Subject: Powered rail cart for workshop bays, 10 t

Hello,

We sell handling equipment to foundries, fabricators and repair shops. Many of them have a straight track between two bays and still push their loads along it with a fork truck. We want to offer them an electric flat cart that carries 10 t. We expect to sell 120 a year from one catalogue page, so one build has to suit them all.

The track is 24 kg/m rail with a 51 mm head, 1,435 mm between the heads, level to 5 mm in a metre. The two rails are the two poles of a 36 V AC supply, and the cart may draw 3 kW at most. Apart from wheels and current pickup, nothing may hang lower than 40 mm above the rail head. At the loading points, fitters step across from platforms, so the deck must be level with them: 520 mm above the rail head. The platforms' edges are 1,100 mm from the middle of the track.

A crane sets the load on timber bearers laid across the deck, with its centre up to 150 mm off the middle either way. We need a deck of at least 3.2 x 1.8 m. Loaded, the cart should run at 25 m/min or more, and stop within 0.5 m once a stop button is hit. It works indoors in metal dust, two shifts a day; electrical enclosures should reach IP54.

The operator walks beside it with our 433 MHz hand transmitter. Each side of the track also needs a stop button, and after any stop nothing may move until start is pressed. If the power fails, a fork truck must be able to tow the cart by a chain from either end.

Customers put the cart on the track with a 3.2 t hoist. Please aim for a works cost below 12,000 euros.

Regards

**Design reasoning**

**What the load does to one wheel**

Cart and payload come to 12.8 t if the cart weighs 2.8 t, or 125.6 kN. With the load 150 mm off centre both ways, the worst wheel takes 58% of 60% of the payload's 98.1 kN, plus 6.9 kN of cart: 41 kN. Wheels, axles and bearings are sized for this.

**Wheel size under a fixed deck**

The deck's height is fixed, so wheel and frame share 520 mm. With a 10 mm deck on beams 200 mm deep, the frame's underside is 310 mm above the rail. Pad and shim take 27 mm. A 400 mm wheel would leave 83 mm between axle and housing foot, less than the 100 mm radius of the bearing housing. A 300 mm wheel leaves 133 mm, and its flange top passes 10 mm up into an open bay of the frame. On 40 mm of rail contact its pressure is about 500 MPa, which suits cast 42CrMo4, quenched and tempered.

**A frame that the hoist can lift**

A 25 mm deck without stringers would add about 590 kg and bring the cart to 3.4 t. I take a 10 mm deck on upright flats, 120 x 20 mm, at 300 mm pitch. They are welded to six cross beams between two main beams, all S235 channel 200 x 90 x 16.

If the whole load stood midway between the axles, one main beam would carry 59 kN over 1,840 mm. That is 27 kN m on 308 cm³, or 88 MPa. Side and end beams close the frame, and four 65 mm holes with doublers take the slings.

The frame is rigid. Equalising beams would help on poor track, but need pivots and more height. On even track, picked shims between housings and frame make all four wheels bear instead, which also serves the cost aim.

**Wheels that must not join the rails**

A plain axle would short the supply. Each wheel therefore sits on a phenolic laminate sleeve between two laminate plates, and drives through two laminate keys. An end plate with three M10 screws clamps the stack against a shoulder, so each end is built by itself.

The bearings stand outboard, 88.5 mm from the rail's centre line, so 41 kN bends the axle with 3.6 kN m. Through the wheel's two keyways the section modulus is about 39 cm³, which gives 93 MPa. The keyways' notch and flange thrust come on top, so the fatigue strength of tempered 42CrMo4 has to be worked out with both, and the axle thickened if it falls short. Each axle is one 100 mm bar with no weld.

The 22216 bearings, rated at 236 kN, have a calculated life of over 300 million turns under 41 kN of radial load alone. Journal size chose them, not life. One bearing of each axle is located, and the other floats 3 mm each way.

**One driven axle**

At 2% running resistance and 5 mm per metre of slope, the cart needs 3.1 kN. At 27.7 m/min a 1.5 kW motor gives 3.0 kN, which is too little; 2.2 kW gives 4.4 kN, or 660 N m at the axle. The inverter allows 1.7 times that at a start: 1,120 N m, or 7.5 kN.

With the load shifted away from it, the driven axle still carries 55 kN. At a friction of 0.15 it grips with 8.2 kN, so a second drive would only add cost.

**Only 110 mm beneath the axle**

The ground clearance leaves 110 mm below the axle's centre. Catalogue reducers with an 80 mm bore are built for several times this torque and are too deep. I therefore make a flat helical reducer that hangs on the axle. The output gear has 57 teeth of module 3, and the case's radius is 103 mm. Two stages for 31.9:1 would need a pinion of about 10 teeth, so there are three: 18/55, 17/53 and 17/57.

At a start the last mesh carries 1,120 N m / 87 mm = 12.9 kN on 50 mm of face. That makes roughly 260 MPa at the tooth root and 950 MPa on the flanks; case-hardened 16MnCr5 takes some 600 and 1,500 MPa. One bearing of the third shaft sees about 10 kN, so that shaft runs in roller bearings.

The output gear is a hollow shaft. The reducer is closed on the bench, then slid on the axle. A torque arm with a rubber bush holds it to a cross beam.

**From two rails to a three-phase motor**

A 36 V DC motor would need no transformer, but its controller and brushes would carry over 80 A. A 4 kVA transformer, a standard inverter and a stock IEC 112M brake motor are all catalogue goods, which the cost aim favours. The price is 55 kg of transformer.

Two sprung carbon collectors stand on each rail, 1,380 mm apart, so one can cross a dirty patch while the other feeds. Their springs give about 50 to 130 N over the 30 mm stroke. The rod carries no current; the lead is bolted to the brass shoe.

Steel round a single AC core heats up. The collectors' leads therefore lie in nylon clips and enter the cabinet together, through an aluminium plate over one window. Cables of several cores pass the cross beams in steel conduits, and the motor cable hangs in a slack loop.

**Stopping and towing**

Both stop buttons and the receiver's stop relay are in series with the coil of the main contactor, which holds itself in. Any stop cuts the inverter and closes the brake, and only start restores them.

The spring-applied brake holds 32 N m, or 6.8 kN at the treads. Less the slope, that stops the loaded cart in 0.22 m. The brake's closing time, about 0.06 s, adds 0.03 m.

For towing, a T-handle in the side beam pulls the brake open by a wire. It has no lock, so the brake closes when the hand lets go. Both ends have a fixed pin between lugs for the chain.

**Processes at 120 a year**

Frame pieces are mostly sawn channel and laser-cut plate, welded; neither needs tooling. Bearing housings, caps, wheels, case halves and motor bell are sand-cast, with draft and machined seats. Axles are turned and ground between centres. Covers are flat sheets on foam gaskets.

**Building and servicing**

The frame is welded upside down on its deck. The frame's dowel holes for the housings are reamed after welding, so the axles stand square. Both wheelsets are finished on the bench and bolted up from below; collectors, transformer, control box and cabinet follow. Carbons change with the shoe pinned up. The oil glass and drain face away from the wheel.

**Check against the brief**

- Payload 10 t, 150 mm off centre: met in the main beams, 88 MPa against a yield of 235 MPa; not yet shown for the axles or on twisted track; load test to follow.
- Deck: met, 3.6 x 2.0 m at 520 mm.
- Platforms: met, 1,012 mm from the middle with the brake handle pulled out.
- Clearance: met, 47 mm under the reducer.
- Rails and 36 V supply: met; flange play is 5.5 mm a side.
- Draw: about 2 kW on level track. The transformer's loss, some 200 W, and the controls, some 70 W, come on top of what the inverter takes; a limit of 3 kW there would let the cart draw nearly 3.3 kW. The inverter is therefore limited to 2.6 kW, which still gives about 4 kN at full speed. The peak must be measured, and the limit set lower if need be.
- Speed: met, 27.7 m/min at rated motor speed.
- Stopping: 0.25 m calculated, to be tested.
- IP54: to be tested, as is the wear of carbons and seals in dust over two shifts.
- Radio at 433 MHz: receiver and antenna fitted; range to be tested. The receiver must match the buyer's transmitter, whose code is still to be asked for.
- Restart only by start: met.
- Stop buttons: met on both sides, clear of the platforms. Each side beam has one, sunk behind its flanges; in an end beam it would face along the track, and one would have to reach round the corner. Either button is a walk of over 3 m from the cart's other end. Beside a platform both sit below the deck in a 100 mm gap, where a moving cart can crush a hand. Each platform therefore needs its own button, which cuts the rails' supply; the buyer has yet to agree.
- Towing from either end: met only clear of the platforms, since someone must walk along and hold the handle; the pull it takes is to be tested. Beside a platform the handle has only 88 mm, so a cord must let someone hold it from behind the cart; how it runs has to be worked out.
- Hoist: 2.8 t leaves 0.4 t for slings, but is an estimate; weigh the first cart.
- Cost: not costed; quotes must be set against the 12,000 euros before release. The single drive, rigid frame, stock motor and plain channels serve it.

Weak spots I accept:

- An empty cart slides its driven wheels when the brake closes; at a friction of 0.15 it still stops within 0.2 m.
- The torque arm and its case half are reamed together and must stay a pair.

And three I don't:

- On twisted track the rigid frame can load two wheels beyond 41 kN, and one up to 71 kN if another hangs free. How far the frame gives on the brief's track has to be worked out; if too little, one axle needs a pivot.
- A single laminate key would see about 50 MPa in the hub at a start, and twice that if one wheel takes all the torque. Each wheel therefore has two, opposite each other, which halves both figures if they share the load evenly. The brake acts through these keys too, so they must still be proved on a bench, with the full 1,120 N m on one wheel, many times and both ways.
- There is no bumper or end-of-track switch, so the cart can crush someone or leave the track. Each end needs a contact bumper that acts like a stop button but lets start back the cart off, and that gives more, ahead of the tow lugs, than the longest stop in the tests, 0.25 m by calculation; the track needs end stops that meet the bumper, the cart gets longer, and the tow pins must stay in reach.

Open points:

- The model that follows still lacks the cord and the bumpers, and its keys are unproved.
- Axle fatigue, wheel loads on twisted track, stops at the platforms, the transmitter's code and the cost are unsettled.
- All of these hold up its release.

design.py (build123d, millimetres) builds the pieces and their assembly, and ends with product, the parts list, where each made piece names the folder of its shop programs. Its other words: bodies: what moves as one, the first standing still; joins: how the copies of a body hold; joints: a tree, each at 0 in the pose drawn; holds_by: the pair that keeps a setting, or hand, or load; stops: copies that meet at the end of a range; couples: gears, screws, belts and cables; rolls: how it runs on the floor; springs: their two ends; cables: drawn only; order: each copy with the way it comes from, and how far; show: about six seconds of the product at work; along: threaded on before the wire is fixed; carries: the load of its use; yearly: how many are made in a year; spec: the ratings, loads, sizes and flows of such a product; drives: what moves each axis; tools: tool points with their payload; tolerances: datums, sizes and fits that matter, by piece. Part 1 of 4:

FILE: design.py
"""Electric rail transfer cart, 10 t, fed with 36 V through its two rails."""
import functools
import math

from build123d import *


# Track. The flanges stand on z = 0, and x runs along the rails.
GAUGE, RAIL_HEAD = 1435, 51  # 24 kg/m rail
TREAD_D, FLANGE_D = 300, 340
AXLE_X, AXLE_Z = 920, FLANGE_D / 2
RAIL_Y, RAIL_Z = (GAUGE + RAIL_HEAD) / 2, (FLANGE_D - TREAD_D) / 2
PAYLOAD = 10000

# Frame
DECK_L, DECK_W, DECK_T, DECK_H, OVERHANG = 3600, 2000, 10, 520, 5
SEAM_X = 340  # the deck is butt-welded from three plates
EDGE_BREAK, DECK_CORNER = 0.4, 2  # on the open cut edges of pieces that are too large to tumble; the deck's corners are rounded
BEAM_H, BEAM_FLANGE, BEAM_WALL = 200, 60, 12
BEAM_TOP = RAIL_Z + DECK_H - DECK_T
BEAM_Z, BEAM_LOW = BEAM_TOP - BEAM_H / 2, BEAM_TOP - BEAM_H
SIDE_Y, END_X = DECK_W / 2 - OVERHANG - BEAM_FLANGE, DECK_L / 2 - OVERHANG - BEAM_FLANGE  # the channels' backs
LIFT_X, LIFT_D, LIFT_UP = 1215, 65, 5
DOUBLER_D, DOUBLER_T = 130, 10
MAIN_Y, MAIN_FLANGE, MAIN_WALL = 796, 90, 16  # main and cross beams
CROSS_X = (300, 1015, 1375)
STRINGER_Y, STRINGER_H, STRINGER_T = (-450, -150, 150, 450), 120, 20
RIB_X, RIB_T, SNIPE, COPE = (-1400, -1080, -760, -340, 0, 340, 760, 1080, 1400), 12, 10, 0.5
PAD_L, PAD_T, PAD_Y, SHIM_T = 400, 25, (796, 906), 2
TOW_BASE_L, TOW_BASE_H, TOW_BASE_OUT, TOW_BASE_WALL = 220, 100, 40, 10
TOW_LUG_W, TOW_LUG_T, TOW_REACH, TOW_NOSE, TOW_GAP, TOW_PIN_D, TOW_PIN_PROUD = 190, 15, 70, 45, 36, 35, 3
TOW_X = END_X + BEAM_WALL + TOW_BASE_OUT
CONDUIT_D, CONDUIT_WALL, CONDUIT_HOLE = 33.7, 2.6, 34
CONDUIT_X, SHORT_CONDUIT, LONG_CONDUIT = CROSS_X[0] - 10, 200, 1160
SIGNAL_Y, SIGNAL_Z = 70, 450  # where the conduits pass the cross beams; they hold no single core
LEAD_D, CLIP_W, CLIP_T, CLIP_HOLE, CLIP_REACH, CLIP_END, CLIP_THREAD = 10, 10, 1.2, 4.4, 13, 18, 8  # the collectors' leads lie in nylon P-clips, so that no steel surrounds one alone
LEAD_Z, WEB_CLIPS_Y, FLANGE_CLIP_X, FLANGE_CLIP_Y = 385, (-560, -280, 0, 280, 560), 370, 693  # the clips' screws in the inner cross beams

# Wheelset. Places along the axle count outward from the middle of the track.
WHEEL_AT, WHEEL_W, FLANGE_T, FLANGE_TIP = 690, 100, 22, 16
HUB_D, HUB_L, RIM_D, WEB, DISH_SLOPE = 156, 90, 244, (30, 64), 5
BAR_D, DRIVE_SEAT_D, SEAT_D, JOURNAL_D = 100, 80.8, 80.4, 80  # an axle is one peeled bar; its ends are turned and then ground between the same centres
SHOULDER_R, SHOULDER_CHAMFER = 4, 4.5  # the fillet at an axle's two shoulders, and the chamfer that clears it
LAND_D, CENTRE_HOLE, CENTRE_MOUTH, CENTRE_ANGLE = 100, (6.3, 14), 13.2, 60  # the lands on which the seals run; the axles' centres, DIN 332 A 6.3 x 13.2
TIGHT, SNUG, SLIDING, PLAY, LEAD_IN = 0.02, 0.01, 0.04, 0.1, 1  # seats, small bearings' seats, floating outer rings, slip fits, chamfers
END_PLAY = 0.3  # so that no cap or case half pinches a bearing
SLEEVE_D, SLEEVE_TIGHT, PLATE_D, PLATE_T = 90, 0.06, 150, 5  # the wheel's insulation
SLEEVE_SHORT, KEY_ROOM = 0.5, 1  # the sleeve ends short of the hub and its slot stands clear of the key, so that neither is clamped or locates the wheel
RING_D, RING_T, SPACER_FLANGE = 140, 12, 8
KEY_W, KEY_SUNK, WHEEL_KEY_L, WHEEL_KEY_H = 22, 9, 70, 19
BEARING_AT, BEARING_D, BEARING_W, FLOAT, LOCATING_BORE = 815, 140, 33, 3, 128  # spherical roller bearing 22216
END_PLATE_D, END_PLATE_T, END_BOLTS, END_THREAD, END_WASHER = 96, 12, 50, 22, (16.6, 10.7, 2.5)
REAM_STOCK = 0.25
SHOULDER_AT = WHEEL_AT - PLATE_T - RING_T
SPACER_AT = WHEEL_AT + HUB_L + PLATE_T
SEAT_AT, SEAT_END, JOURNAL_END = SHOULDER_AT - 1, SPACER_AT - 2, BEARING_AT + BEARING_W - 2  # seat and journal end short, so that each end plate clamps its stack against the shoulder
AXLE_SEAL = (LAND_D, 120, 12)
HOUSING_D, HOUSING_AT, HOUSING_BACK, HOUSING_FRONT, HOUSING_LIP = 200, 850, 53, 12, 104
HOUSING_H = BEAM_LOW - PAD_T - SHIM_T - AXLE_Z
FOOT_L, FOOT_W, FOOT_T, FOOT_SEAT, CHEEK_L, CHEEK_T, CHEEK_R, NECK_L = 376, 104, 25, 22, 352, 20, 2.5, 130
FOOT_BOLTS, FOOT_HOLE, FOOT_SPOT, FOOT_WASHER = (310, 58), 22, 32, (30.7, 21.4, 3)
FOOT_DOWELS, FOOT_DOWEL = 220, (12, 32, 1.2)  # pitch; diameter, length and chamfer
NIPPLE_AT, NIPPLE_SPOT, NIPPLE_SEAT = 830, 14, 97
CAP_D, CAP_T, CAP_BOSS_D, CAP_H, CAP_ROOM_D, CAP_ROOM, CAP_ROUND, CAP_BOLTS, CAP_SINK = 196, 14, 158, 28, 124, 13, 8, 177, 8.5
CAP_THREAD, CASE_THREAD = 18, 22
DRAFT, CAST_R = 1.5, 4

# Reducer but for its round end. Its x runs from the axle to the motor, its z toward the far rail.
CASE_AT, CASE_LEAN = 545, 18
CENTRES = (113, 76, 56)  # axle to third shaft, to second shaft, to input shaft
MODULES, WHEEL_TEETH, PINION_TEETH, BACKLASH = (3, 2, 1.5), (57, 53, 55), (17, 17, 18), 0.1  # the third shaft's pinion and gear have one lead, so their thrusts cancel
WHEEL_FACES, PINION_FACES, HANDS = ((-4, 46), (-44, -10), (20, 44)), ((-6, 47), (-46, -8), (16, 50)), (1, -1, 1)
SHAFT_X = [sum(CENTRES[:n]) for n in range(4)]
HELIX = [math.degrees(math.acos(m * (z1 + z2) / (2 * a))) for m, z1, z2, a in zip(MODULES, WHEEL_TEETH, PINION_TEETH, CENTRES)]
RATIOS = [z1 / z2 for z1, z2 in zip(WHEEL_TEETH, PINION_TEETH)]
CASE_R, NOSE_R, CASE_WALL, CASE_ROOM, CASE_H, CASE_FACE = 103, 66, 9, 50, 60, 84
LUG_R, LUG_OUT, LUG_ANGLES, LUG_FLANK, LUG_SEAT = 11, 2, (76, 142), (0.35, 0.67, 0.98), 58
AXLE_BOSS_R, PAD_BOSS_R, SPINE_W, SPINE_H, CASE_LIP = 74, 56, 76, 76, 112
CASE_BEARINGS = ((LAND_D, 125, 13), (30, 62, 16), (20, 47, 14), (20, 47, 14))  # 61820, NJ206, 6204, 6204
ROLLER_TRACK, ROLLER_FLANGE, ROLLER_RIB, ROLLER_D, ROLLER_L, ROLLERS = 37.5, 41.2, 52, 9, 10, 13  # NJ206: its inner ring passes the output gear
JOURNAL_FITS, SEAT_FITS = (SNUG, TIGHT, SNUG, SNUG), (0, SNUG, 0, 0)  # interference; the NJ206's two fits take about 0.02 of its C3 clearance of 0.035 to 0.06
CASE_SEATS = [outside - fit for (_, outside, _), fit in zip(CASE_BEARINGS, SEAT_FITS)]
INPUT_SEAL, INPUT_LIP, PILOT_D, PILOT_L, PAD_BOLTS = (20, 35, 7), 30, 60, 3, 90
PLUG_R, PLUG_BOSS, PLUG_D, PLUG_PITCH, DOWEL_D, DOWEL_L = 82, 14, 12, 1.5, 8, 24
DOWEL_DEEP, DOWEL_SLOT = DOWEL_L / 2 + 3, (DOWEL_D + 1, DOWEL_L / 2 + 2)  # the dowel holes; length and depth of the slot in the outer half
DRAIN_ANGLE, GLASS_ANGLE, GLASS_D, FILLER_D, FILLER_FLANK = -90 - CASE_LEAN, 105, 16, 20, 0.5  # at the glass's middle the oil reaches the input shaft: every gear, bearing and seal dips
GEAR_HUBS = ((DRIVE_SEAT_D, 104, -CASE_ROOM, CASE_ROOM), (36, 50, -CASE_ROOM, -10), (24, 37, 18, CASE_ROOM))  # bore, hub, from, to
HOLLOW_END = CASE_FACE + 2  # the output gear is a hollow shaft, so the reducer is built on the bench and slid on the axle
DRIVE_SEAT_AT = CASE_AT - HOLLOW_END  # the driven axle's near shoulder
GEAR_KEYS = ((KEY_W, 9, 110, 6), (10, 8, 36, 5), (8, 7, 25, 4))  # DIN 6885 A, the first of the low form: width, height, length, depth in the shaft
THIRD_COLLARS, SECOND_COLLARS, INPUT_COLLAR, INPUT_NECK, INPUT_BODY = (43, 38), (26, 31), 26, -4, 22
COUPLING_AT, COUPLING_D, COUPLING_HUB, COUPLING_GAP, INPUT_END_D, INPUT_KEY = 100, 65, 35, 20, 19, (6, 6, 28, 3.5)
HUB_SCREW, BELL_PLUG_D = (8, 12, 4), 20  # each hub's set screw bears on its key; a plug shuts the hole through which the reducer's is reached
ARM_T, ARM_R, ARM_EYE, ARM_EYE_R, BUSH = 20, 58, (520, -55), 36, (16, 40, 40)
TORQUE_LUG_T, TORQUE_LUG_R, FORK_WASHER = 12, 28, (30, 17, 3)
FORK_GAP = BUSH[2] + 2 * FORK_WASHER[2]  # the bush comes in with room; washers, picked by thickness, then fill the fork

# Brake motor IEC 112M B5, 2.2 kW, six poles
MOTOR_W, MOTOR_RPM, TORQUE_LIMIT, EFFICIENCY = 2200, 940, 1.7, 0.93  # the inverter gives its limit from standstill
MOTOR_FLANGE, MOTOR_FLANGE_T, MOTOR_BOLTS, MOTOR_SPIGOT, MOTOR_SPIGOT_L = 250, 14, 215, 180, 4
MOTOR_SHAFT, MOTOR_SHAFT_L, MOTOR_D, MOTOR_FINS, MOTOR_SHIELD, MOTOR_L = 28, 60, 220, (55, 270), 290, 400
MOTOR_BOX, MOTOR_BOX_OUT, MOTOR_BOX_AT, MOTOR_ENTRY, MOTOR_WASHER = 110, 168, 125, 138, (24, 13, 2.5)
BRAKE_D, BRAKE_L, BRAKE_BOLTS, BRAKE_DISC, BRAKE_PLATE, BRAKE_HUB, BRAKE_BORE = 148, 55, 132, 10, 8, 42, 25
LEVER_AT, LEVER_W, LEVER_D, LEVER_REACH, STIRRUP_D, LEVER_SLOT = 325, 16, 10, 160, 162, (14, 60)  # the brake's hand release
RELEASE_X, RELEASE_Z, RELEASE_THREAD, RELEASE_HOLE = 736, 398, (16, 1.5), 10  # its wire runs straight to a handle in the far side beam
RELEASE_STROKE, RELEASE_STEM, RELEASE_BARREL, RELEASE_NUT, RELEASE_GRIP = 20, 8, (14, 60), (22, 8), (14, 70, 38)  # the handle has no lock, and springs back
RELEASE_TAIL = RELEASE_BARREL[1] + RELEASE_STROKE + 5
MOTOR_AT = COUPLING_AT + COUPLING_HUB + COUPLING_GAP + MOTOR_SHAFT_L
BELL_L, BELL_FOOT_D, BELL_NECK_D, BELL_WALL, BELL_FLOOR, BELL_FLANGE, BELL_BORE = MOTOR_AT - CASE_FACE, 136, 184, 9, 14, 16, 44
AXLE_RPM = MOTOR_RPM / math.prod(RATIOS)
AXLE_TORQUE = round(EFFICIENCY * MOTOR_W / (AXLE_RPM * math.pi / 30), -1)

# Current collectors
COLLECTOR_X, DROP, RISE = 690, 15, 15  # a new carbon stands on the rail; it can follow wear and dips by DROP, and bumps by RISE
BRACKET_L, BRACKET_W, BRACKET_T, BRACKET_HOLE = 160, 2 * (MAIN_Y - RAIL_Y), 12, 80
INSULATOR_L, INSULATOR_W, INSULATOR_T, INSULATOR_BOLTS, WIDE_WASHER = 154, 80, 15, 120, (30, 10.5, 2.5)
GUIDE_D, GUIDE_Z, GUIDE_NECK, GUIDE_PITCH, GUIDE_NECK_L = 40, 135, 30, 1.5, 31
GUIDE_BORE, GUIDE_REAMED, GUIDE_ROOM_D, GUIDE_ROOM, GUIDE_SCREW_Z, GUIDE_SPOT = 25, 135, 24.75, 165, 25, 12
GUIDE_L = BEAM_LOW - INSULATOR_T - GUIDE_Z
SHOE_L, SHOE_W, SHOE_T, SHOE_Z, SHOE_CORNER, SHOE_BOSS_D, SHOE_BOSS_H = 90, 56, 24, 56, 8, 32, 18
CARBON_L, CARBON_W, CARBON_IN, CARBON_SCREWS, POCKET_R = 56, 32, 12, 28, 5  # the carbon's tenon in the shoe
SKID_L, RAMP_H, RAMP_ANGLE = 120, DROP + 2, 20  # its ramps outlast its wear
PARK_D, PARK_Z, PARK_LIFT = 5, 12, 14  # a 4 mm key through guide and rod holds the shoe up while the carbon is changed
ROD_Z, ROD_END_D, STEM_D, STEM_THREAD, ROD_PIN, SLOT_W, SLOT_DEEP = SHOE_Z + SHOE_T + SHOE_BOSS_H, 16, 16, 20, 5, 6.5, 4.5
SPRING_D, SPRING_WIRE, SPRING_L, SPRING_FREE, SPRING_COILS = 23, 2.2, 55, 90, 10
SPRING_Z, GUIDE_TOP = GUIDE_Z + GUIDE_ROOM - SPRING_L, GUIDE_Z + GUIDE_L + GUIDE_NECK_L
ROD_TOP = GUIDE_TOP + DROP
TERMINAL_Y, TERMINAL_THREAD, TERMINAL_WASHER = 35, 14, (18, 8.4, 2)  # the lead is bolted to the shoe, and the rod carries no current

# Control box, 24 V only: a dark hood with the radio receiver, and under it a grey tub with the control board
HOOD_L, HOOD_W, HOOD_H, HOOD_T, HOOD_Y = 270, 200, 240, 2, -720
RIM_Z, RIM_T, RIM_OUT, RIM_WINDOW = 248, 6, 6, (200, 114)
TUB_L, TUB_W, TUB_H, TUB_T = 236, 150, 54, 1.5
GASKET_W, GASKET_T, GASKET_GAP, GASKET_OUT = 12, 6, 4, 4  # foam, squeezed by a third
HASP_W, HASP_T, HASP_DROP = 36, 4, 24
ROOF_L, ROOF_T, ROOF_BOLTS, HANGER_W, HANGER_T = 370, 6, (330, 170), 50, 12
GLAND_IN, GLAND_Z, GLAND_THREAD, GLAND_HOLE = 150, (-34, 6), (20, 1.5), 20.2
FRAME_T, FRAME_W, COVER_INSET, COVER_SCREWS_IN = 4, 25, 2, 13  # flat covers are screwed down on standoffs in a welded frame
PANEL_L, PANEL_H, PANEL_T, PANEL_OFF, PANEL_BOLTS = 200, 140, 4, 14, (180, 120)
DIN_RAIL, DIN_LONG, DIN_SHORT, DIN_END = (35, 7.5), 232, 170, 8  # top-hat rail EN 60715
CABINET_EARTH, TRAY_EARTH, EARTH_LUG, EARTH_WASHER = (180, -80), (-190, -85), (8, 4.3, 1.6, 14, 4.2, 7), (7.6, 4.1, 0.9)
SWITCHGEAR = {"Breaker": (45, 78, 55, 2), "Main contactor": (45, 78, 55, 4), "Power supply": (40, 125, 113, 3),
              "Terminal row": (78, 78, 55, 15), "Radio receiver": (54, 78, 55, 8)}  # width, height, shoulder, poles
BOX_GEAR = {"Terminal row-1": 30, "Radio receiver-1": -42}  # places along the rail
GEAR_NOSE, GEAR_EDGE = 76, 8
BOARD_L, BOARD_W, BOARD_T, BOARD_OFF, BOARD_BOLTS = 140, 84, 1.6, 10, (128, 72)
BOARD_PLUGS = {"J1": (-30, -32), "J2": (30, 32), "J3": (-46, 32)}
HOOD_Z, BOX_Y, TUB_Z = RIM_Z + RIM_T + HOOD_H / 2, HOOD_Y + HOOD_W / 2, RIM_Z - GASKET_GAP - TUB_H
HANGER_Z = RIM_Z + RIM_T + HOOD_H + ROOF_T

# Power cabinet: under the far side, its cover and the main switch's handle facing outward
CAB_L, CAB_W, CAB_H, CAB_T, CAB_PLATE, CAB_Y = 600, 230, 240, 3, 6, 700
CAB_ROOF_L, CAB_BOLTS, CAB_BOLTS_Y, CAB_SCREWS = 700, (650, 44), 850, 4
CAB_LOW = BEAM_LOW - CAB_PLATE - CAB_H
CAB_RAIL_X, CAB_GEAR = 156, {"Breaker-1": 79, "Main contactor-1": 125, "Power supply-1": 171, "Terminal row-2": 232}
SWITCH_X, SWITCH, SWITCH_BOLTS, SWITCH_SHAFT, POLE_PITCH = -50, (160, 100, 100), (130, 118), 6, 40
HANDLE_PLATE, HANDLE_GRIP, HANDLE_THREAD, HANDLE_NECK, SWITCH_HUB = (65, 65, 8), (20, 80, 32), (22, 1.5), 12, (14, 30)
VENT, VENT_HOLE, VENT_DEEP, VENT_BARB, VENTS = (109, 6), 92, 20, 0.7, ((-205, 35), (205, -35))  # air enters low, and leaves high before the inverter
VENT_ARM_W, VENT_SLIT, VENT_ROOT = 18, 2, 3  # a grille's two arms spring from the inner end of its neck
INVERTER_X, INVERTER, INVERTER_BOLTS, EAR_T, EAR_W = -215, (87, 150, 152), (64, 164), 4, 14
POLE_IN, ROOF_GLAND_IN, MOTOR_GLAND_X, BACK_GLAND_Y = RAIL_Y - CAB_Y, 20, -160, -95
POLES_X = [SWITCH_X + (n - 1.5) * POLE_PITCH for n in range(4)]  # two leads to a pole: the far rail's, then the near rail's
ROOF_GLANDS = [(x, POLE_IN) for x in POLES_X] + [(MOTOR_GLAND_X, ROOF_GLAND_IN), (CAB_GEAR["Terminal row-2"], ROOF_GLAND_IN)]  # collectors, motor, control box
BACK_GLANDS_X = (SWITCH_X - POLE_PITCH, SWITCH_X + POLE_PITCH, 80)  # to the transformer and back
ROOF_SPAN, BACK_SPAN = POLES_X[3] - POLES_X[0], BACK_GLANDS_X[1] - BACK_GLANDS_X[0]  # the single 36 V cores, go and return, pass the steel through one window, in an aluminium plate
GLAND_PLATE_W, GLAND_PLATE_T, GLAND_PLATE_END, GLAND_WINDOW, GLAND_SCREWS = 44, 6, 28, 26, (20, 24)  # screws: beyond the last gland, and apart

# Transformer, beacons, antenna and stop buttons
TRAY_L, TRAY_W, TRAY_T, TRAY_Z, TRANSFORMER_Y = 680, 240, 6, 165, 320
TRANSFORMER_CASE, TRANSFORMER_FOOT, TRANSFORMER_BOLTS, OUTLET_Z = (280, 210, 220), 10, (190, 170), 50
LUG_PALM, LUG_HOLE, LUG_T, LUG_OFF, LUG_H, LUG_TUBE, LUG_BARREL, WASHER_T = 14, 8.4, 2, 15, 24, 9, 16, 2  # angled ring terminal 25 mm2
BEACON_X, BEACON_D, BEACON_BASE, BEACON_H, BEACON_EARS = 1735, 90, 32, 86, (32, 104)
LENS_THREAD = (84, 2, 8)  # diameter, pitch and length
ANTENNA_X, ANTENNA_Y, ANTENNA_BOLTS = BEACON_X + BEACON_EARS[0], 400, 52  # it hangs free under the end beam's flange, which is its ground plane
ANTENNA_FOOT_T, ANTENNA_BASE, ANTENNA_OUTLET, WHIP_D, WHIP_L = 5, (26, 24), (12, 22, 14), 7, 165  # a quarter wave at 433 MHz; outlet: diameter, reach, drop
STOP_X, STOP_BOX, STOP_BASE, STOP_H, STOP_WALL, STOP_BOLTS, STOP_HOLE = 1600, 68, 27, 53, 2.5, (40, 54), 14
STOP_WINDOW, STOP_BRACKET_L, STOP_BRACKET_DEEP = 92, 140, 50  # each side beam has a button, sunk on a channel offcut, its head behind the beam's flanges
STOP_SUNK = STOP_BRACKET_DEEP - TOW_BASE_WALL

# Standard fasteners by thread size
PITCH = {3: 0.5, 4: 0.7, 5: 0.8, 6: 1, 8: 1.25, 10: 1.5, 12: 1.75, 16: 2, 20: 2.5}
CLEAR = {3: 3.4, 4: 4.5, 5: 5.5, 6: 6.6, 8: 9, 10: 11, 12: 13.5, 16: 17}
HEADS = {3: (5.5, 2.5), 4: (7, 3), 5: (8.5, 4), 6: (10, 5), 8: (13, 6), 10: (16, 8), 12: (18, 10), 16: (24, 14), 20: (30, 17)}  # head, key
HEX_HEADS = {10: (16, 6.4)}  # flats, height
NUTS = {12: (18, 10.8), 16: (24, 14.8)}
NYLOCS = {12: (16.9, 14.4), 16: (22.6, 19.6)}  # collar, height
CLINCH = {6: (8.7, 11, 4)}  # shank, body, height
STANDOFF = {3: 4.2, 5: 7.1}

UP, DOWN = (Align.CENTER, Align.CENTER, Align.MIN), (Align.CENTER, Align.CENTER, Align.MAX)


def polar(r, angle, x=0):
    return x + r * math.cos(math.radians(angle)), r * math.sin(math.radians(angle))


def grid(dx, dy):
    return [(i * dx / 2, j * dy / 2) for i in (-1, 1) for j in (-1, 1)]


def facing(at, way):
    """An upright frame: z looks along way, y points up."""
    return Location(Plane(at, x_dir=Vector(0, 0, 1).cross(Vector(way)), z_dir=way))


# Hole patterns
CAP_HOLES = [polar(CAP_BOLTS / 2, 30 + 60 * n) for n in range(6)]
PAD_HOLES = [polar(PAD_BOLTS / 2, 45 + 90 * n) for n in range(4)]
ARM_DOWELS = [polar(PAD_BOLTS / 2, s * 90) for s in (-1, 1)]
MOTOR_HOLES = [polar(MOTOR_BOLTS / 2, 45 + 90 * n) for n in range(4)]
FLANK = math.degrees(math.acos((CASE_R - NOSE_R) / SHAFT_X[3]))
CASE_HOLES = [polar(CASE_R + LUG_OUT, s * a) for s in (1, -1) for a in LUG_ANGLES] + [polar(CASE_R + f * (NOSE_R - CASE_R) + LUG_OUT, s * FLANK, f * SHAFT_X[3]) for s in (1, -1) for f in LUG_FLANK]
TAIL_DOWEL, NOSE_DOWEL = (-CASE_R - LUG_OUT, 0), (SHAFT_X[3] + NOSE_R + LUG_OUT, 0)
CASE_DOWELS = [TAIL_DOWEL, NOSE_DOWEL]
DRAIN_HOLE, GLASS_HOLE = polar(PLUG_R, DRAIN_ANGLE), polar(PLUG_R, GLASS_ANGLE)
FILLER = facing((*polar(CASE_R + FILLER_FLANK * (NOSE_R - CASE_R), FLANK, FILLER_FLANK * SHAFT_X[3]), CASE_H / 2), (*polar(1, FLANK), 0))  # on the case's upper flank
BELL_HOLE = facing((0, -BELL_FOOT_D / 2 - 6, COUPLING_AT + COUPLING_HUB / 2 - CASE_FACE), (0, -1, 0))  # underneath
END_HOLES = [polar(END_BOLTS / 2, 120 * n) for n in range(3)]
DOWEL_HOLES = [(s * FOOT_DOWELS / 2, 0) for s in (-1, 1)]
BOX_RAIL_HOLES, CAB_RAIL_HOLES = ([(x + s * (length / 2 - DIN_END), 0) for s in (-1, 1)] for x, length in ((0, DIN_SHORT), (CAB_RAIL_X, DIN_LONG)))
UNIT_HOLES = [(at + x, y) for at, bolts in ((SWITCH_X, SWITCH_BOLTS), (INVERTER_X, INVERTER_BOLTS)) for x, y in grid(*bolts)]
CABINET_HOLES = [(x, CAB_BOLTS_Y + y) for x, y in grid(*CAB_BOLTS)]
HOOD_GLANDS = [(-1, GLAND_Z[1]), (1, GLAND_Z[0]), (1, GLAND_Z[1]), (-1, GLAND_Z[0])]  # side wall, height
STOP_HOLES = grid(*STOP_BOLTS)[::3]
BOARD_HOLES = [(i * BOARD_BOLTS[0] / 2, j * BOARD_BOLTS[1] / 2) for i in (-1, 0, 1) for j in (-1, 1)]
CONDUIT_HOLES = [(s * SIGNAL_Y, SIGNAL_Z - BEAM_Z) for s in (1, -1)]
CLIP_HOLES = [Pos(y, LEAD_Z - BEAM_Z) * Rot(180, 0, 0) for y in WEB_CLIPS_Y] + [Pos(s * FLANGE_CLIP_Y, -BEAM_H / 2, FLANGE_CLIP_X - CROSS_X[0]) * Rot(90, 0, 0) for s in (-1, 1)]
ANTENNA_HOLES = [(ANTENNA_Y + s * ANTENNA_BOLTS / 2, -BEAM_H / 2, ANTENNA_X - END_X) for s in (-1, 1)]
TERMINAL_HOLES = [(0, s * TERMINAL_Y, SHOE_T) for s in (-1, 1)]  # one shoe serves all four posts


# ---- Sketches and features that several pieces share

def section(*corners):
    """Half the section of a round piece, from (diameter, z) corners."""
    with BuildSketch(Plane.XZ) as half:
        Polygon(*[(d / 2, z) for d, z in corners], align=None)
    return half.sketch


def steps(start, *lengths):
    """Half the section of a shaft, from (diameter, up to z) steps."""
    starts = [start] + [z for _, z in lengths]
    return section((0, start), *[corner for (d, z), z0 in zip(lengths, starts) for corner in ((d, z0), (d, z))], (0, starts[-1]))


def rims(builder, *circles):
    """The circular edges with these (diameter, z)."""
    return [e for e in builder.edges().filter_by(GeomType.CIRCLE) if any(abs(2 * e.radius - d) < 0.005 and abs(e.arc_center.Z - z) < 0.005 for d, z in circles)]


def end_edges(builder, axis):
    """The outlines of the first and the last face along an axis."""
    faces = builder.faces().filter_by(axis).sort_by(axis)
    return faces[0].outer_wire().edges() + faces[-1].outer_wire().edges()


def belt(r1, r2, apart):
    """Two circles, at the origin and on +x, and what lies between them."""
    angle = math.degrees(math.acos((r1 - r2) / apart))
    with BuildSketch() as outline:
        with BuildLine():
            tail = ThreePointArc(polar(r1, angle), (-r1, 0), polar(r1, -angle))
            nose = ThreePointArc(polar(r2, -angle, apart), (apart + r2, 0), polar(r2, angle, apart))
            Line(tail @ 1, nose @ 0)
            Line(nose @ 1, tail @ 0)
        make_face()
    return outline.sketch


def gusset(half_width, r, reach):
    """A plate that narrows from an edge on the x axis to a round nose at y = reach."""
    angle = math.degrees(math.acos(r / math.hypot(half_width, reach)) - math.atan2(reach, half_width))
    x, y = polar(r, angle)
    with BuildSketch() as outline:
        with BuildLine():
            Polyline((-x, reach + y), (-half_width, 0), (half_width, 0), (x, reach + y))
            ThreePointArc((x, reach + y), (0, reach + r), (-x, reach + y))
        make_face()
    return outline.sketch


def drilled(d, depth, point=140):
    """A blind hole under z = 0, with the drill's point."""
    with BuildPart() as hole:
        revolve(section((0, 0), (d, 0), (d, -depth), (0, -depth - d / 2 / math.tan(math.radians(point / 2)))), Axis.Z)
    return hole.part


def tapped(d, depth):
    """A blind thread under z = 0, drilled three pitches deeper."""
    with BuildPart() as hole:
        add(drilled(round(d - PITCH[d], 1), depth + 3 * PITCH[d]))
        Cylinder(d / 2, depth, align=DOWN)
    return hole.part


def keyway(shaft_d, width, length, depth, z):
    """A closed keyway on the +x side of a shaft."""
    with BuildPart() as slot:
        with BuildSketch(Plane.YZ.offset(shaft_d / 2 - depth)):
            with Locations((0, z)):
                SlotOverall(length, width, rotation=90)
        extrude(amount=shaft_d / 2)
    return slot.part


def channel(length, depth, flange, wall):
    """A channel along x, its back on z = 0."""
    with BuildPart() as beam:
        Box(length, depth, flange, align=UP)
        with Locations((0, 0, wall)):
            Box(length, depth - 2 * wall, flange, align=UP, mode=Mode.SUBTRACT)
    return beam.part


def ring(outside, bore, length, lead_in=0):
    with BuildPart() as tube:
        Cylinder(outside / 2, length, align=UP)
        Cylinder(bore / 2, length, align=UP, mode=Mode.SUBTRACT)
        if lead_in:
            chamfer(tube.edges().filter_by(GeomType.CIRCLE), lead_in)
    return tube.part


def pan_walls(length, width, t, sides):
    """For each folded side (0, 90, 180, 270 degrees): its distance, and where its bend and its wall end, right and left."""
    half = {0: length / 2, 90: width / 2, 180: length / 2, 270: width / 2}
    end = lambda side, short: half[side % 360] - short * (side % 360 in sides)
    return [(a, half[a], (-end(a - 90, 2 * t), end(a + 90, 2 * t)), (-end(a - 90, 1.1 * t), end(a + 90, 1.1 * t))) for a in sides]


def pan(length, width, height, t, sides):
    """A sheet with sides folded up at a radius of one thickness, and relieved corners."""
    with BuildPart() as sheet:
        Box(length, width, t, align=UP)
        for angle, out, _, _ in pan_walls(length, width, t, sides):
            with Locations(Rot(0, 0, angle) * Pos(out, 0, 0)):
                Box(4 * t, length + width, t, align=UP, mode=Mode.SUBTRACT)
        for angle, out, bend, wall in pan_walls(length, width, t, sides):
            with BuildSketch(Plane.XZ.rotated((0, 0, angle)).offset(-bend[1])):
                with Locations((out - 2 * t, 2 * t)):
                    Circle(2 * t)
                    Circle(t, mode=Mode.SUBTRACT)
                    Rectangle(2 * t, 2 * t, align=(Align.MIN, Align.MAX), mode=Mode.INTERSECT)
                    with Locations((t, 0)):
                        Rectangle(t, t, align=Align.MIN)
            extrude(amount=bend[1] - bend[0])
            with Locations(Rot(0, 0, angle) * Pos(out - t, wall[0], 3 * t)):
                Box(t, wall[1] - wall[0], height - 3 * t, align=Align.MIN)
    return sheet.part


def pitch_r(stage, count):
    return MODULES[stage] * count / 2 / math.cos(math.radians(HELIX[stage]))


def twist(stage, count, length):
    """Degrees by which a right-handed tooth turns over this length."""
    return math.degrees(length * math.tan(math.radians(HELIX[stage])) / pitch_r(stage, count))


def lead(stage, count):
    """The length over which a tooth winds once round."""
    return 360 / twist(stage, count, 1)


def teeth(stage, count, face, hand):
    """Helical involute teeth, 20 degrees; at the lower face one tooth stands on +x."""
    m, r = MODULES[stage], pitch_r(stage, count)
    pressure = math.atan(math.tan(math.radians(20)) / math.cos(math.radians(HELIX[stage])))
    base, root, tip = r * math.cos(pressure), r - 1.25 * m, r + m
    involute = lambda a: math.tan(a) - a
    half = lambda at: math.degrees(math.pi / 2 / count - BACKLASH / 2 / r + involute(pressure) - involute(math.acos(min(base / at, 1))))
    radii = [max(base, root) + (tip - max(base, root)) * f for f in (0, 0.1, 0.35, 0.65, 1)]
    with BuildLine(Plane.XY.offset(face[0])) as tooth:
        for side in (-1, 1):
            Spline([polar(at, side * half(at)) for at in radii])
            if root < base:
                Line(polar(root, side * half(base)), polar(base, side * half(base)))
        ThreePointArc(polar(tip, -half(tip)), (tip, 0), polar(tip, half(tip)))
        ThreePointArc(polar(root, half(root)), polar(root, 180 / count), polar(root, 360 / count - half(root)))
    outline = Face(Wire([edge.rotate(Axis.Z, 360 * n / count) for n in range(count) for edge in tooth.edges()]))
    width = face[1] - face[0]
    return Solid.extrude_linear_with_rotation(outline, (0, 0, face[0]), (0, 0, width), hand * twist(stage, count, width))


# ---- Frame

def make_middle_deck():
    with BuildPart() as plate:
        Box(2 * SEAM_X, DECK_W, DECK_T, align=UP)
        chamfer(plate.edges().filter_by(Axis.X), EDGE_BREAK)  # not the seams
    return plate.part


def make_end_deck():
    with BuildPart() as plate:
        Box(DECK_L / 2 - SEAM_X, DECK_W, DECK_T, align=(Align.MIN, Align.CENTER, Align.MIN))
        fillet(plate.edges().filter_by(Axis.Z).group_by(Axis.X)[-1], DECK_CORNER)
        chamfer(end_edges(plate, Axis.Z) - plate.edges().group_by(Axis.X)[0], EDGE_BREAK)  # not the seam
    return plate.part


def make_near_side_beam():
    with BuildPart() as beam:
        add(channel(2 * END_X, BEAM_H, BEAM_FLANGE, BEAM_WALL))
        with Locations((-LIFT_X, LIFT_UP), (LIFT_X, LIFT_UP)):
            Hole(LIFT_D / 2)
        chamfer(rims(beam, (LIFT_D, BEAM_WALL)), EDGE_BREAK)
        with Locations((STOP_X, 0)):  # for the stop button
            Hole(STOP_WINDOW / 2)
        chamfer(rims(beam, (STOP_WINDOW, BEAM_WALL)), EDGE_BREAK)
    return beam.part


def make_far_side_beam():
    with BuildPart() as beam:
        add(make_near_side_beam())
        with Locations((-RELEASE_X, RELEASE_Z - BEAM_Z)):  # tapped for the brake's release handle
            Hole(RELEASE_THREAD[0] / 2)
    return beam.part


def make_stop_bracket():
    with BuildPart() as bracket:
        add(channel(STOP_BRACKET_L, TOW_BASE_H, STOP_BRACKET_DEEP, TOW_BASE_WALL))
        Hole(GLAND_THREAD[0] / 2)
        with Locations(*STOP_HOLES):
            Hole(4 / 2)
    return bracket.part


def make_end_beam():
    with BuildPart() as beam:
        add(channel(DECK_W - 2 * OVERHANG, BEAM_H, BEAM_FLANGE, BEAM_WALL))
        chamfer(end_edges(beam, Axis.X), EDGE_BREAK)
        with Locations(*[Pos(s * BEACON_EARS[1] / 2, -BEAM_H / 2, BEACON_X + BEACON_EARS[0] - END_X) * Rot(90, 0, 0) for s in (-1, 1)]):  # the beacon's screws
            Cylinder(6 / 2, BEAM_WALL, align=DOWN, mode=Mode.SUBTRACT)
    return beam.part


def make_antenna_end_beam():
    with BuildPart() as beam:
        add(make_end_beam())
        with Locations(*[Pos(at) * Rot(90, 0, 0) for at in ANTENNA_HOLES]):  # the antenna's screws
            Cylinder(6 / 2, BEAM_WALL, align=DOWN, mode=Mode.SUBTRACT)
    return beam.part


def make_main_beam():
    """Both are drilled alike; the gland's hole serves in both, the others on the far side."""
    with BuildPart() as beam:
        add(channel(2 * END_X, BEAM_H, MAIN_FLANGE, MAIN_WALL))
        with Locations((STOP_X, 0)):  # tapped for the gland of the stop button's cable
            Hole(GLAND_THREAD[0] / 2)
        with Locations((-RELEASE_X, RELEASE_Z - BEAM_Z)):  # for the brake's release wire
            Hole(RELEASE_HOLE / 2)
        with Locations(*[Pos(x, -BEAM_H / 2, y - MAIN_Y) * Rot(90, 0, 0) for x, y in CABINET_HOLES]):  # tapped for the cabinet
            Cylinder(10 / 2, MAIN_WALL, align=DOWN, mode=Mode.SUBTRACT)
    return beam.part


def make_cross_beam():
    with BuildPart() as beam:
        add(channel(2 * MAIN_Y, BEAM_H, MAIN_FLANGE, MAIN_WALL))
        with Locations(CONDUIT_HOLES[0]):
            Hole(CONDUIT_HOLE / 2)
    return beam.part


def make_inner_cross_beam():
    """The collectors' leads pass under it, and run along its back."""
    with BuildPart() as beam:
        add(make_cross_beam())
        with Locations(CONDUIT_HOLES[1]):
            Hole(CONDUIT_HOLE / 2)
        with Locations(*CLIP_HOLES):
            add(tapped(4, CLIP_THREAD), mode=Mode.SUBTRACT)
    return beam.part


def stringer(length, coped):
    """An upright flat under the deck; a coped end reaches into a cross beam."""
    with BuildPart() as flat:
        with BuildSketch():
            Rectangle(length, STRINGER_H, align=(Align.MIN, Align.MAX))
            if coped:
                Rectangle(MAIN_FLANGE - MAIN_WALL + COPE, MAIN_WALL + COPE, align=(Align.MIN, Align.MAX), mode=Mode.SUBTRACT)
        extrude(amount=STRINGER_T)
    return flat.part


def make_middle_stringer():
    return stringer(2 * CROSS_X[0], False)


def make_long_stringer():
    return stringer(CROSS_X[1] - CROSS_X[0] - MAIN_WALL, True)


def make_short_stringer():
    return stringer(CROSS_X[2] - CROSS_X[1] - MAIN_WALL, True)


def make_rib():
    inside, neck = BEAM_H / 2 - MAIN_WALL - COPE, MAIN_FLANGE - MAIN_WALL + COPE
    with BuildPart() as rib:
        with BuildSketch() as outline:
            Rectangle(SIDE_Y - MAIN_Y - MAIN_WALL, BEAM_H, align=(Align.MIN, Align.CENTER))
            with Locations((0, inside), (0, -inside - BEAM_H)):
                Rectangle(neck, BEAM_H, align=Align.MIN, mode=Mode.SUBTRACT)
            chamfer(outline.vertices().group_by(Axis.X)[0], SNIPE)
        extrude(amount=RIB_T)
    return rib.part


def make_doubler():
    return ring(DOUBLER_D, LIFT_D + 1, DOUBLER_T)


def make_housing_pad():
    with BuildPart() as pad:
        with Locations((0, sum(PAD_Y) / 2 - HOUSING_AT)):
            Box(PAD_L, PAD_Y[1] - PAD_Y[0], PAD_T, align=UP)
        with GridLocations(*FOOT_BOLTS, 2, 2):
            Hole(20 / 2)
        with Locations(*[Pos(x, y) * Rot(180, 0, 0) for x, y in DOWEL_HOLES]):  # reamed in the welded frame, so that the axles stand square and parallel
            add(drilled(FOOT_DOWEL[0] + PLAY, FOOT_DOWEL[1] / 2 + 1, 118), mode=Mode.SUBTRACT)
    return pad.part


def make_shim():
    """Shims are picked by thickness until all four wheels bear."""
    with BuildPart() as shim:
        Box(FOOT_L, FOOT_W, SHIM_T, align=UP)
        with GridLocations(*FOOT_BOLTS, 2, 2):
            Hole(FOOT_HOLE / 2)
        with Locations(*DOWEL_HOLES):
            Hole(CLEAR[12] / 2)
    return shim.part


def make_tow_base():
    return channel(TOW_BASE_L, TOW_BASE_H, TOW_BASE_OUT, TOW_BASE_WALL)


def make_tow_lug():
    with BuildPart() as lug:
        extrude(gusset(TOW_LUG_W / 2, TOW_NOSE, TOW_REACH), TOW_LUG_T, dir=(0, 0, 1))
        with Locations((0, TOW_REACH)):
            Hole((TOW_PIN_D + 0.25) / 2)
    return lug.part


def make_tow_pin():
    with BuildPart() as pin:
        Cylinder(TOW_PIN_D / 2, TOW_GAP + 2 * (TOW_LUG_T + TOW_PIN_PROUD))
        chamfer(pin.edges().filter_by(GeomType.CIRCLE), 2)
    return pin.part


def conduit(length):
    return ring(CONDUIT_D, CONDUIT_D - 2 * CONDUIT_WALL, length)


def make_short_conduit():
    return conduit(SHORT_CONDUIT)


def make_long_conduit():
    return conduit(LONG_CONDUIT)


def make_collector_bracket():
    with BuildPart() as bracket:
        Box(BRACKET_L, BRACKET_W, BRACKET_T, align=UP)
        Hole(BRACKET_HOLE / 2)
        with GridLocations(INSULATOR_BOLTS, 0, 2, 1):
            Hole(10 / 2)
    return bracket.part


def make_torque_lug():
    with BuildPart() as lug:
        with BuildSketch():
            with Locations((CROSS_X[0] - EYE.X, BEAM_LOW - EYE.Z)):
                Rectangle(EYE.X - CROSS_X[0], BEAM_LOW - EYE.Z + TORQUE_LUG_R, align=(Align.MIN, Align.MAX))
            Polygon((0, 0), (TORQUE_LUG_R, 0), (TORQUE_LUG_R, BEAM_LOW - EYE.Z), (0, BEAM_LOW - EYE.Z), align=None)
            Circle(TORQUE_LUG_R)
            Polygon((CROSS_X[0] - EYE.X, TORQUE_LUG_R), (CROSS_X[0] - EYE.X, -TORQUE_LUG_R), (-TORQUE_LUG_R, -TORQUE_LUG_R), align=None, mode=Mode.SUBTRACT)
        extrude(amount=TORQUE_LUG_T)
        Hole(CLEAR[16] / 2)
    return lug.part


def make_box_hanger():
    with BuildPart() as hanger:
        Box(2 * CROSS_X[0], HANGER_W, HANGER_T, align=UP)
        with GridLocations(ROOF_BOLTS[0], 0, 2, 1):
            Hole(8 / 2)
    return hanger.part


def make_transformer_tray():
    with BuildPart() as tray:
        add(pan(TRAY_L, TRAY_W, BEAM_LOW - TRAY_Z, TRAY_T, (0, 180)))
        chamfer(end_edges(tray, Axis.Y), EDGE_BREAK)
        with GridLocations(*TRANSFORMER_BOLTS, 2, 2):
            Hole(CLEAR[10] / 2)
        with Locations(TRAY_EARTH):
            Hole(4 / 2)
    return tray.part


# ---- Wheelsets

def axle_shoulders(driven):
    """(seat's diameter, z) of the far and the near shoulder."""
    return (SEAT_D + TIGHT, -SHOULDER_AT), (DRIVE_SEAT_D - SLIDING, DRIVE_SEAT_AT) if driven else (SEAT_D + TIGHT, SHOULDER_AT)


def axle_steps(driven):
    """(diameter, up to z) from the far end on; z = 0 is the middle of the track. Each seat is a little larger than the one outside it."""
    far, (near_d, near_z) = axle_shoulders(driven)
    return [(JOURNAL_D + TIGHT, -SEAT_END), far, (BAR_D, near_z), *[(near_d, SEAT_AT)] * driven, (SEAT_D + TIGHT, SEAT_END), (JOURNAL_D + TIGHT, JOURNAL_END)]


def axle_keyways(driven):
    wheels = [(SEAT_D, KEY_W, WHEEL_KEY_L, KEY_SUNK, s * (WHEEL_AT + HUB_L / 2)) for s in (-1, 1)]
    return wheels + [(DRIVE_SEAT_D, KEY_W, *GEAR_KEYS[0][2:], CASE_AT)] * driven


def centre_cone():
    """(diameter, z) of the mouth and the foot of a centre's cone, under z = 0."""
    return (CENTRE_MOUTH, 0), (CENTRE_HOLE[0], (CENTRE_HOLE[0] - CENTRE_MOUTH) / 2 / math.tan(math.radians(CENTRE_ANGLE / 2)))


def centre_hole():
    with BuildPart() as hole:
        add(drilled(*CENTRE_HOLE, 118))
        revolve(section((0, 0), *centre_cone(), (0, centre_cone()[1][1])), Axis.Z)
    return hole.part


def axle(driven):
    with BuildPart() as shaft:
        revolve(steps(-JOURNAL_END, *axle_steps(driven)), Axis.Z)
        fillet(rims(shaft, *axle_shoulders(driven)), SHOULDER_R)
        chamfer(rims(shaft, (JOURNAL_D + TIGHT, -JOURNAL_END), (JOURNAL_D + TIGHT, JOURNAL_END)), 0.4)
        for slot in axle_keyways(driven):
            add(keyway(*slot), mode=Mode.SUBTRACT)
        for slot in axle_keyways(False):  # each wheel has a second key, opposite the first
            add(HALVES[1] * keyway(*slot), mode=Mode.SUBTRACT)
        with Locations(Pos(0, 0, JOURNAL_END), Pos(0, 0, -JOURNAL_END) * Rot(180, 0, 0)):
            add(centre_hole(), mode=Mode.SUBTRACT)
            with Locations(*END_HOLES):
                add(tapped(10, END_THREAD), mode=Mode.SUBTRACT)
    return shaft.part


def make_idle_axle():
    return axle(False)


def make_drive_axle():
    return axle(True)


def make_short_tube():
    """Between the reducer's hollow shaft and the near thrust ring."""
    return ring(BAR_D, DRIVE_SEAT_D + PLAY, SHOULDER_AT - CASE_AT - HOLLOW_END, LEAD_IN)


def make_end_plate():
    with BuildPart() as plate:
        Cylinder(END_PLATE_D / 2, END_PLATE_T, align=UP)
        with Locations(*END_HOLES):
            Hole(CLEAR[10] / 2)
    return plate.part


def wheel_dishes():
    """The two cast hollows between hub and rim."""
    with BuildPart() as hollows:
        for floor, face in ((WEB[0], -10), (WEB[1], WHEEL_W + 10)):
            flare = 2 * abs(face - floor) * math.tan(math.radians(DISH_SLOPE))
            revolve(section((HUB_D, floor), (RIM_D, floor), (RIM_D + flare, face), (HUB_D - flare, face)), Axis.Z)
            fillet(rims(hollows, (HUB_D, floor), (RIM_D, floor)), 3 * CAST_R)
    return hollows.part


def make_wheel():
    middle = (HUB_D + RIM_D) / 2
    with BuildPart() as wheel:
        revolve(section((SLEEVE_D, 0), (FLANGE_D, 0), (FLANGE_D, FLANGE_TIP), (TREAD_D, FLANGE_T), (TREAD_D, WHEEL_W), (middle, WHEEL_W), (middle, HUB_L), (SLEEVE_D, HUB_L)), Axis.Z)
        fillet(rims(wheel, (FLANGE_D, 0), (FLANGE_D, FLANGE_TIP), (TREAD_D, FLANGE_T)), 6)
        chamfer(rims(wheel, (TREAD_D, WHEEL_W)), 3)
        chamfer(rims(wheel, (SLEEVE_D, 0), (SLEEVE_D, HUB_L)), LEAD_IN)
        add(wheel_dishes(), mode=Mode.SUBTRACT)
        Box(2 * (SEAT_D / 2 - KEY_SUNK + WHEEL_KEY_H + 0.4), KEY_W, HUB_L, align=UP, mode=Mode.SUBTRACT)  # both keyways
    return wheel.part


def sleeve_slot():
    """Width, length, depth and middle of the key's slot, which is open toward the shoulder."""
    width, end = KEY_W + KEY_ROOM, (HUB_L + WHEEL_KEY_L) / 2 + KEY_ROOM - SLEEVE_SHORT
    return width, end + width, KEY_SUNK, (end - width) / 2


def make_insulating_sleeve():
    """It is pressed into the wheel, flush with the hub's outer face; both then go on over the keys."""
    with BuildPart() as sleeve:
        add(ring(SLEEVE_D + SLEEVE_TIGHT, SEAT_D, HUB_L - SLEEVE_SHORT, LEAD_IN))
        for half in HALVES:
            add(half * keyway(SEAT_D, *sleeve_slot()), mode=Mode.SUBTRACT)
    return sleeve.part


def make_insulating_plate():
    return ring(PLATE_D, SEAT_D + 3 * PLAY, PLATE_T)


def parallel_key(width, height, length):
    """A key with round ends, along x, on z = 0."""
    with BuildPart() as key:
        with BuildSketch():
            SlotOverall(length, width)
        extrude(amount=height)
        chamfer(key.edges().group_by(Axis.Z)[-1], 0.4)
    return key.part


def make_insulating_key():
    return parallel_key(KEY_W - 2 * TIGHT, WHEEL_KEY_H, WHEEL_KEY_L - 2 * TIGHT)


def make_thrust_ring():
    """z = 0 bears on the axle's shoulder."""
    bore = SEAT_D + PLAY
    with BuildPart() as collar:
        add(ring(RING_D, bore, RING_T))
        chamfer(rims(collar, (RING_D, 0), (RING_D, RING_T), (bore, RING_T)), LEAD_IN)
        chamfer(rims(collar, (bore, 0)), SHOULDER_CHAMFER)
    return collar.part


def make_wheel_spacer():
    length, bore = BEARING_AT - SPACER_AT, JOURNAL_D + PLAY
    with BuildPart() as spacer:
        revolve(section((bore, 0), (RING_D, 0), (RING_D, SPACER_FLANGE), (LAND_D, SPACER_FLANGE), (LAND_D, length), (bore, length)), Axis.Z)
        chamfer(rims(spacer, (bore, 0), (bore, length), (RING_D, 0), (RING_D, SPACER_FLANGE)), LEAD_IN)
        chamfer(rims(spacer, (LAND_D, length)), 2)
    return spacer.part


def make_locating_ring():
    return ring(BEARING_D - 4 * PLAY, LOCATING_BORE, FLOAT)

def housing_blank(stock=0):
    """The bearing housing as cast, parted at z = 0; stock lies on the foot and the front."""
    with BuildPart() as body:
        for way, barrel in ((1, HOUSING_FRONT + stock), (-1, HOUSING_BACK)):
            with BuildSketch():
                Circle(HOUSING_D / 2)
            extrude(amount=way * barrel, taper=DRAFT)
            with BuildSketch():
                with Locations((0, HOUSING_H - FOOT_T)):
                    Rectangle(FOOT_L, FOOT_T + 5, align=(Align.CENTER, Align.MIN))
            extrude(amount=way * FOOT_W / 2, taper=DRAFT)
            with BuildSketch():
                with Locations(Pos(0, HOUSING_H - FOOT_SEAT + 1) * Rot(0, 0, 180)):
                    add(gusset(CHEEK_L / 2, HOUSING_D / 2 - 3, HOUSING_H - FOOT_SEAT + 1))
            extrude(amount=way * CHEEK_T / 2, taper=DRAFT)
        with BuildSketch(Plane.XY.offset(-CHEEK_T / 2)):  # neck between barrel and foot
            with Locations((0, HOUSING_H - FOOT_T + 4)):
                Rectangle(NECK_L, HOUSING_D / 4, align=(Align.CENTER, Align.MAX))
        extrude(amount=CHEEK_T / 2 - FOOT_W / 2 + 2, taper=DRAFT)
        back, front = ([edge for face in body.faces().filter_by(Plane.XY).filter_by_position(Axis.Z, z - 0.1, z + 0.1) for edge in face.edges()] for z in (-CHEEK_T / 2, CHEEK_T / 2))
        at_foot = [edge for edge in back + front if abs(edge.center().Y - HOUSING_H + FOOT_T) < 1]
        at_barrel = [edge for edge in back if abs(math.hypot(edge.center().X, edge.center().Y) - HOUSING_D / 2) < 1 or abs(abs(edge.center().X) - NECK_L / 2) < 0.1]
        fillet(at_foot + at_barrel, CHEEK_R)
    return body.part


def make_bearing_housing():
    shoulder = BEARING_AT - FLOAT - HOUSING_AT
    floor = shoulder - AXLE_SEAL[2]
    with BuildPart() as housing:
        add(housing_blank())
        split(bisect_by=Plane.XZ.offset(-HOUSING_H), keep=Keep.TOP)
        revolve(steps(-HOUSING_BACK, (HOUSING_LIP, floor), (AXLE_SEAL[1], shoulder), (BEARING_D + SLIDING, HOUSING_FRONT)), Axis.Z, mode=Mode.SUBTRACT)
        chamfer(rims(housing, (BEARING_D + SLIDING, HOUSING_FRONT)), LEAD_IN)
        with Locations(*[(x, y, HOUSING_FRONT) for x, y in CAP_HOLES]):
            Cylinder(8 / 2, CAP_THREAD, align=DOWN, mode=Mode.SUBTRACT)
            Cylinder(6.8 / 2, HOUSING_FRONT + HOUSING_BACK, align=DOWN, mode=Mode.SUBTRACT)
        with Locations(*[Pos(x, HOUSING_H - FOOT_SEAT, z) * Rot(90, 0, 0) for x, z in grid(*FOOT_BOLTS)]):
            Cylinder(FOOT_HOLE / 2, FOOT_SEAT, align=DOWN, mode=Mode.SUBTRACT)
            Cylinder(FOOT_SPOT / 2, FOOT_T, align=UP, mode=Mode.SUBTRACT)
        with Locations(*[Pos(x, HOUSING_H, z) * Rot(-90, 0, 0) for x, z in DOWEL_HOLES]):
            add(drilled(FOOT_DOWEL[0], FOOT_DOWEL[1] / 2 + 3), mode=Mode.SUBTRACT)
        with Locations(Pos(NIPPLE_SEAT, 0, NIPPLE_AT - HOUSING_AT) * Rot(0, 90, 0)):  # grease way
            Cylinder(NIPPLE_SPOT / 2, 5, align=UP, mode=Mode.SUBTRACT)
            Cylinder(8 / 2, 10, align=DOWN, mode=Mode.SUBTRACT)
            Cylinder(7 / 2, NIPPLE_SEAT, align=DOWN, mode=Mode.SUBTRACT)
    return housing.part


def cap_blank(stock=0):
    """The bearing cap as cast; z = 0 is the face that lies on the housing."""
    spigot, taper = BEARING_AT + BEARING_W + FLOAT + END_PLAY - HOUSING_AT - HOUSING_FRONT - stock, 2
    with BuildPart() as cap:
        revolve(section((0, CAP_ROOM), (CAP_ROOM_D - 2 * taper, CAP_ROOM), (CAP_ROOM_D, spigot + stock), *[(CAP_ROOM_D + stock / 6, spigot)] * bool(stock),
                        (BEARING_D - PLAY + 2 * stock, spigot), (BEARING_D - PLAY + 2.5 * stock, -stock), (CAP_D + 2 * stock, -stock), (CAP_D + 2.5 * stock, CAP_T),
                        (CAP_BOSS_D + taper, CAP_T), (CAP_BOSS_D, CAP_H), (0, CAP_H)), Axis.Z)
        fillet(rims(cap, (CAP_BOSS_D, CAP_H)), CAP_ROUND)
        fillet(rims(cap, (CAP_ROOM_D - 2 * taper, CAP_ROOM), (CAP_BOSS_D + taper, CAP_T)), CAST_R - 1)
    return cap.part


def make_bearing_cap():
    with BuildPart() as cap:
        add(cap_blank())
        chamfer(rims(cap, (BEARING_D - PLAY, cap.part.bounding_box().min.Z), (CAP_D, 0), (CAP_D, CAP_T)), LEAD_IN)
        with Locations(*[(x, y, CAP_T) for x, y in CAP_HOLES]):
            CounterBoreHole(CLEAR[8] / 2, 14 / 2, CAP_SINK)
    return cap.part


# ---- Reducer

def case_blank(horns, stock=0):
    """Either half of the case as cast, its joint face on z = 0; horns are the angles of its oil plugs, and stock lies on the joint and on the outer faces."""
    spread = stock * math.tan(math.radians(DRAFT))
    with BuildPart() as case:
        with BuildSketch(Plane.XY.offset(-stock)) as outline:
            add(belt(CASE_R + spread, NOSE_R + spread, SHAFT_X[3]))
            with Locations(*CASE_HOLES, *CASE_DOWELS):
                Circle(LUG_R + spread)
            fillet([v for v in outline.vertices() if any(abs(math.dist((v.X, v.Y), lug) - LUG_R - spread) < 0.01 for lug in CASE_HOLES + CASE_DOWELS)
                    and belt(CASE_R + spread + 0.01, NOSE_R + spread + 0.01, SHAFT_X[3]).face().is_inside((v.X, v.Y, 0))], CAST_R)
        extrude(amount=CASE_H + stock, taper=DRAFT)
        with BuildSketch(Plane.XY.offset(CASE_H)) as bosses:  # round the axle, with a horn for each oil plug, and the pad
            Circle(AXLE_BOSS_R)
            if horns:
                with Locations(*[Rot(0, 0, angle) * Pos(PLUG_R / 2, 0) for angle in horns]):
                    SlotCenterToCenter(PLUG_R, 2 * PLUG_BOSS)
                fillet([v for v in bosses.vertices() if abs(math.hypot(v.X, v.Y) - AXLE_BOSS_R) < 0.01 and v.X < 0], CAST_R)
            with Locations((SHAFT_X[3], 0)):
                Circle(PAD_BOSS_R)
        extrude(amount=CASE_FACE + stock - CASE_H, taper=DRAFT)
        with BuildSketch(Plane.XY.offset(CASE_H)):  # the spine over the two middle bearings
            Rectangle(SHAFT_X[3], SPINE_W, align=(Align.MIN, Align.CENTER))
        extrude(amount=SPINE_H - CASE_H, taper=DRAFT)
        fillet(case.faces().filter_by(Plane.XY).filter_by_position(Axis.Z, CASE_H - 1, CASE_H + 1)[0].inner_wires().edges(), CAST_R - 1)
        with BuildSketch(Plane.XY.offset(-stock)):
            add(belt(CASE_R - CASE_WALL + spread, NOSE_R - CASE_WALL + spread, SHAFT_X[3]))
        extrude(amount=CASE_ROOM + stock, taper=DRAFT, mode=Mode.SUBTRACT)
        fillet(case.faces().filter_by(Plane.XY).filter_by_position(Axis.Z, CASE_ROOM - 1, CASE_ROOM + 1).edges(), CAST_R - 1)
    return case.part


def case_half(*horns):
    """What both halves have: bearing seats, the axle's seal seat, the dowel hole at the nose and the pad for bell or arm."""
    with BuildPart() as case:
        add(case_blank(horns))
        with Locations((0, 0, CASE_ROOM)):
            Cylinder(CASE_LIP / 2, CASE_FACE, align=UP, mode=Mode.SUBTRACT)
        with Locations((0, 0, CASE_FACE)):
            Cylinder(AXLE_SEAL[1] / 2, AXLE_SEAL[2], align=DOWN, mode=Mode.SUBTRACT)
        for x, (_, outside, width), seat in zip(SHAFT_X, CASE_BEARINGS, CASE_SEATS):
            with Locations((x, 0, CASE_ROOM)):
                Cylinder(seat / 2, width + END_PLAY / 2, align=UP, mode=Mode.SUBTRACT)
                if x:  # clears the inner ring
                    Cylinder(outside / 2 - 4, width + 2, align=UP, mode=Mode.SUBTRACT)
        chamfer(rims(case, *[(seat, CASE_ROOM) for seat in CASE_SEATS], (AXLE_SEAL[1], CASE_FACE)), LEAD_IN)
        with Locations(Pos(*NOSE_DOWEL) * Rot(180, 0, 0)):
            add(drilled(DOWEL_D, DOWEL_DEEP), mode=Mode.SUBTRACT)
        with Locations(*[(SHAFT_X[3] + x, y, CASE_FACE) for x, y in PAD_HOLES]):
            add(tapped(10, 20), mode=Mode.SUBTRACT)
    return case.part


def make_inner_case():
    with BuildPart() as case:
        add(case_half(DRAIN_ANGLE, GLASS_ANGLE))
        with Locations(Pos(*TAIL_DOWEL) * Rot(180, 0, 0)):
            add(drilled(DOWEL_D, DOWEL_DEEP), mode=Mode.SUBTRACT)
        for d, (x, y) in ((PLUG_D, DRAIN_HOLE), (GLASS_D, GLASS_HOLE)):
            with Locations((x, y, CASE_FACE)):
                Cylinder(d / 2, 14, align=DOWN, mode=Mode.SUBTRACT)
                Cylinder((d - PLUG_PITCH) / 2, CASE_FACE - CASE_ROOM + 2, align=DOWN, mode=Mode.SUBTRACT)
        with Locations(FILLER):
            Cylinder(FILLER_D / 2, 2 * CASE_WALL, align=DOWN, mode=Mode.SUBTRACT)
        with Locations(*CASE_HOLES):
            Cylinder(8 / 2, CASE_THREAD, align=UP, mode=Mode.SUBTRACT)
            Cylinder(6.8 / 2, CASE_H, align=UP, mode=Mode.SUBTRACT)
        with Locations((SHAFT_X[3], 0, CASE_FACE)):
            Cylinder(PILOT_D / 2, PILOT_L + 1, align=DOWN, mode=Mode.SUBTRACT)
            Cylinder(INPUT_SEAL[1] / 2, PILOT_L + 1 + INPUT_SEAL[2], align=DOWN, mode=Mode.SUBTRACT)
            Cylinder(INPUT_LIP / 2, CASE_FACE - CASE_ROOM, align=DOWN, mode=Mode.SUBTRACT)
    return case.part
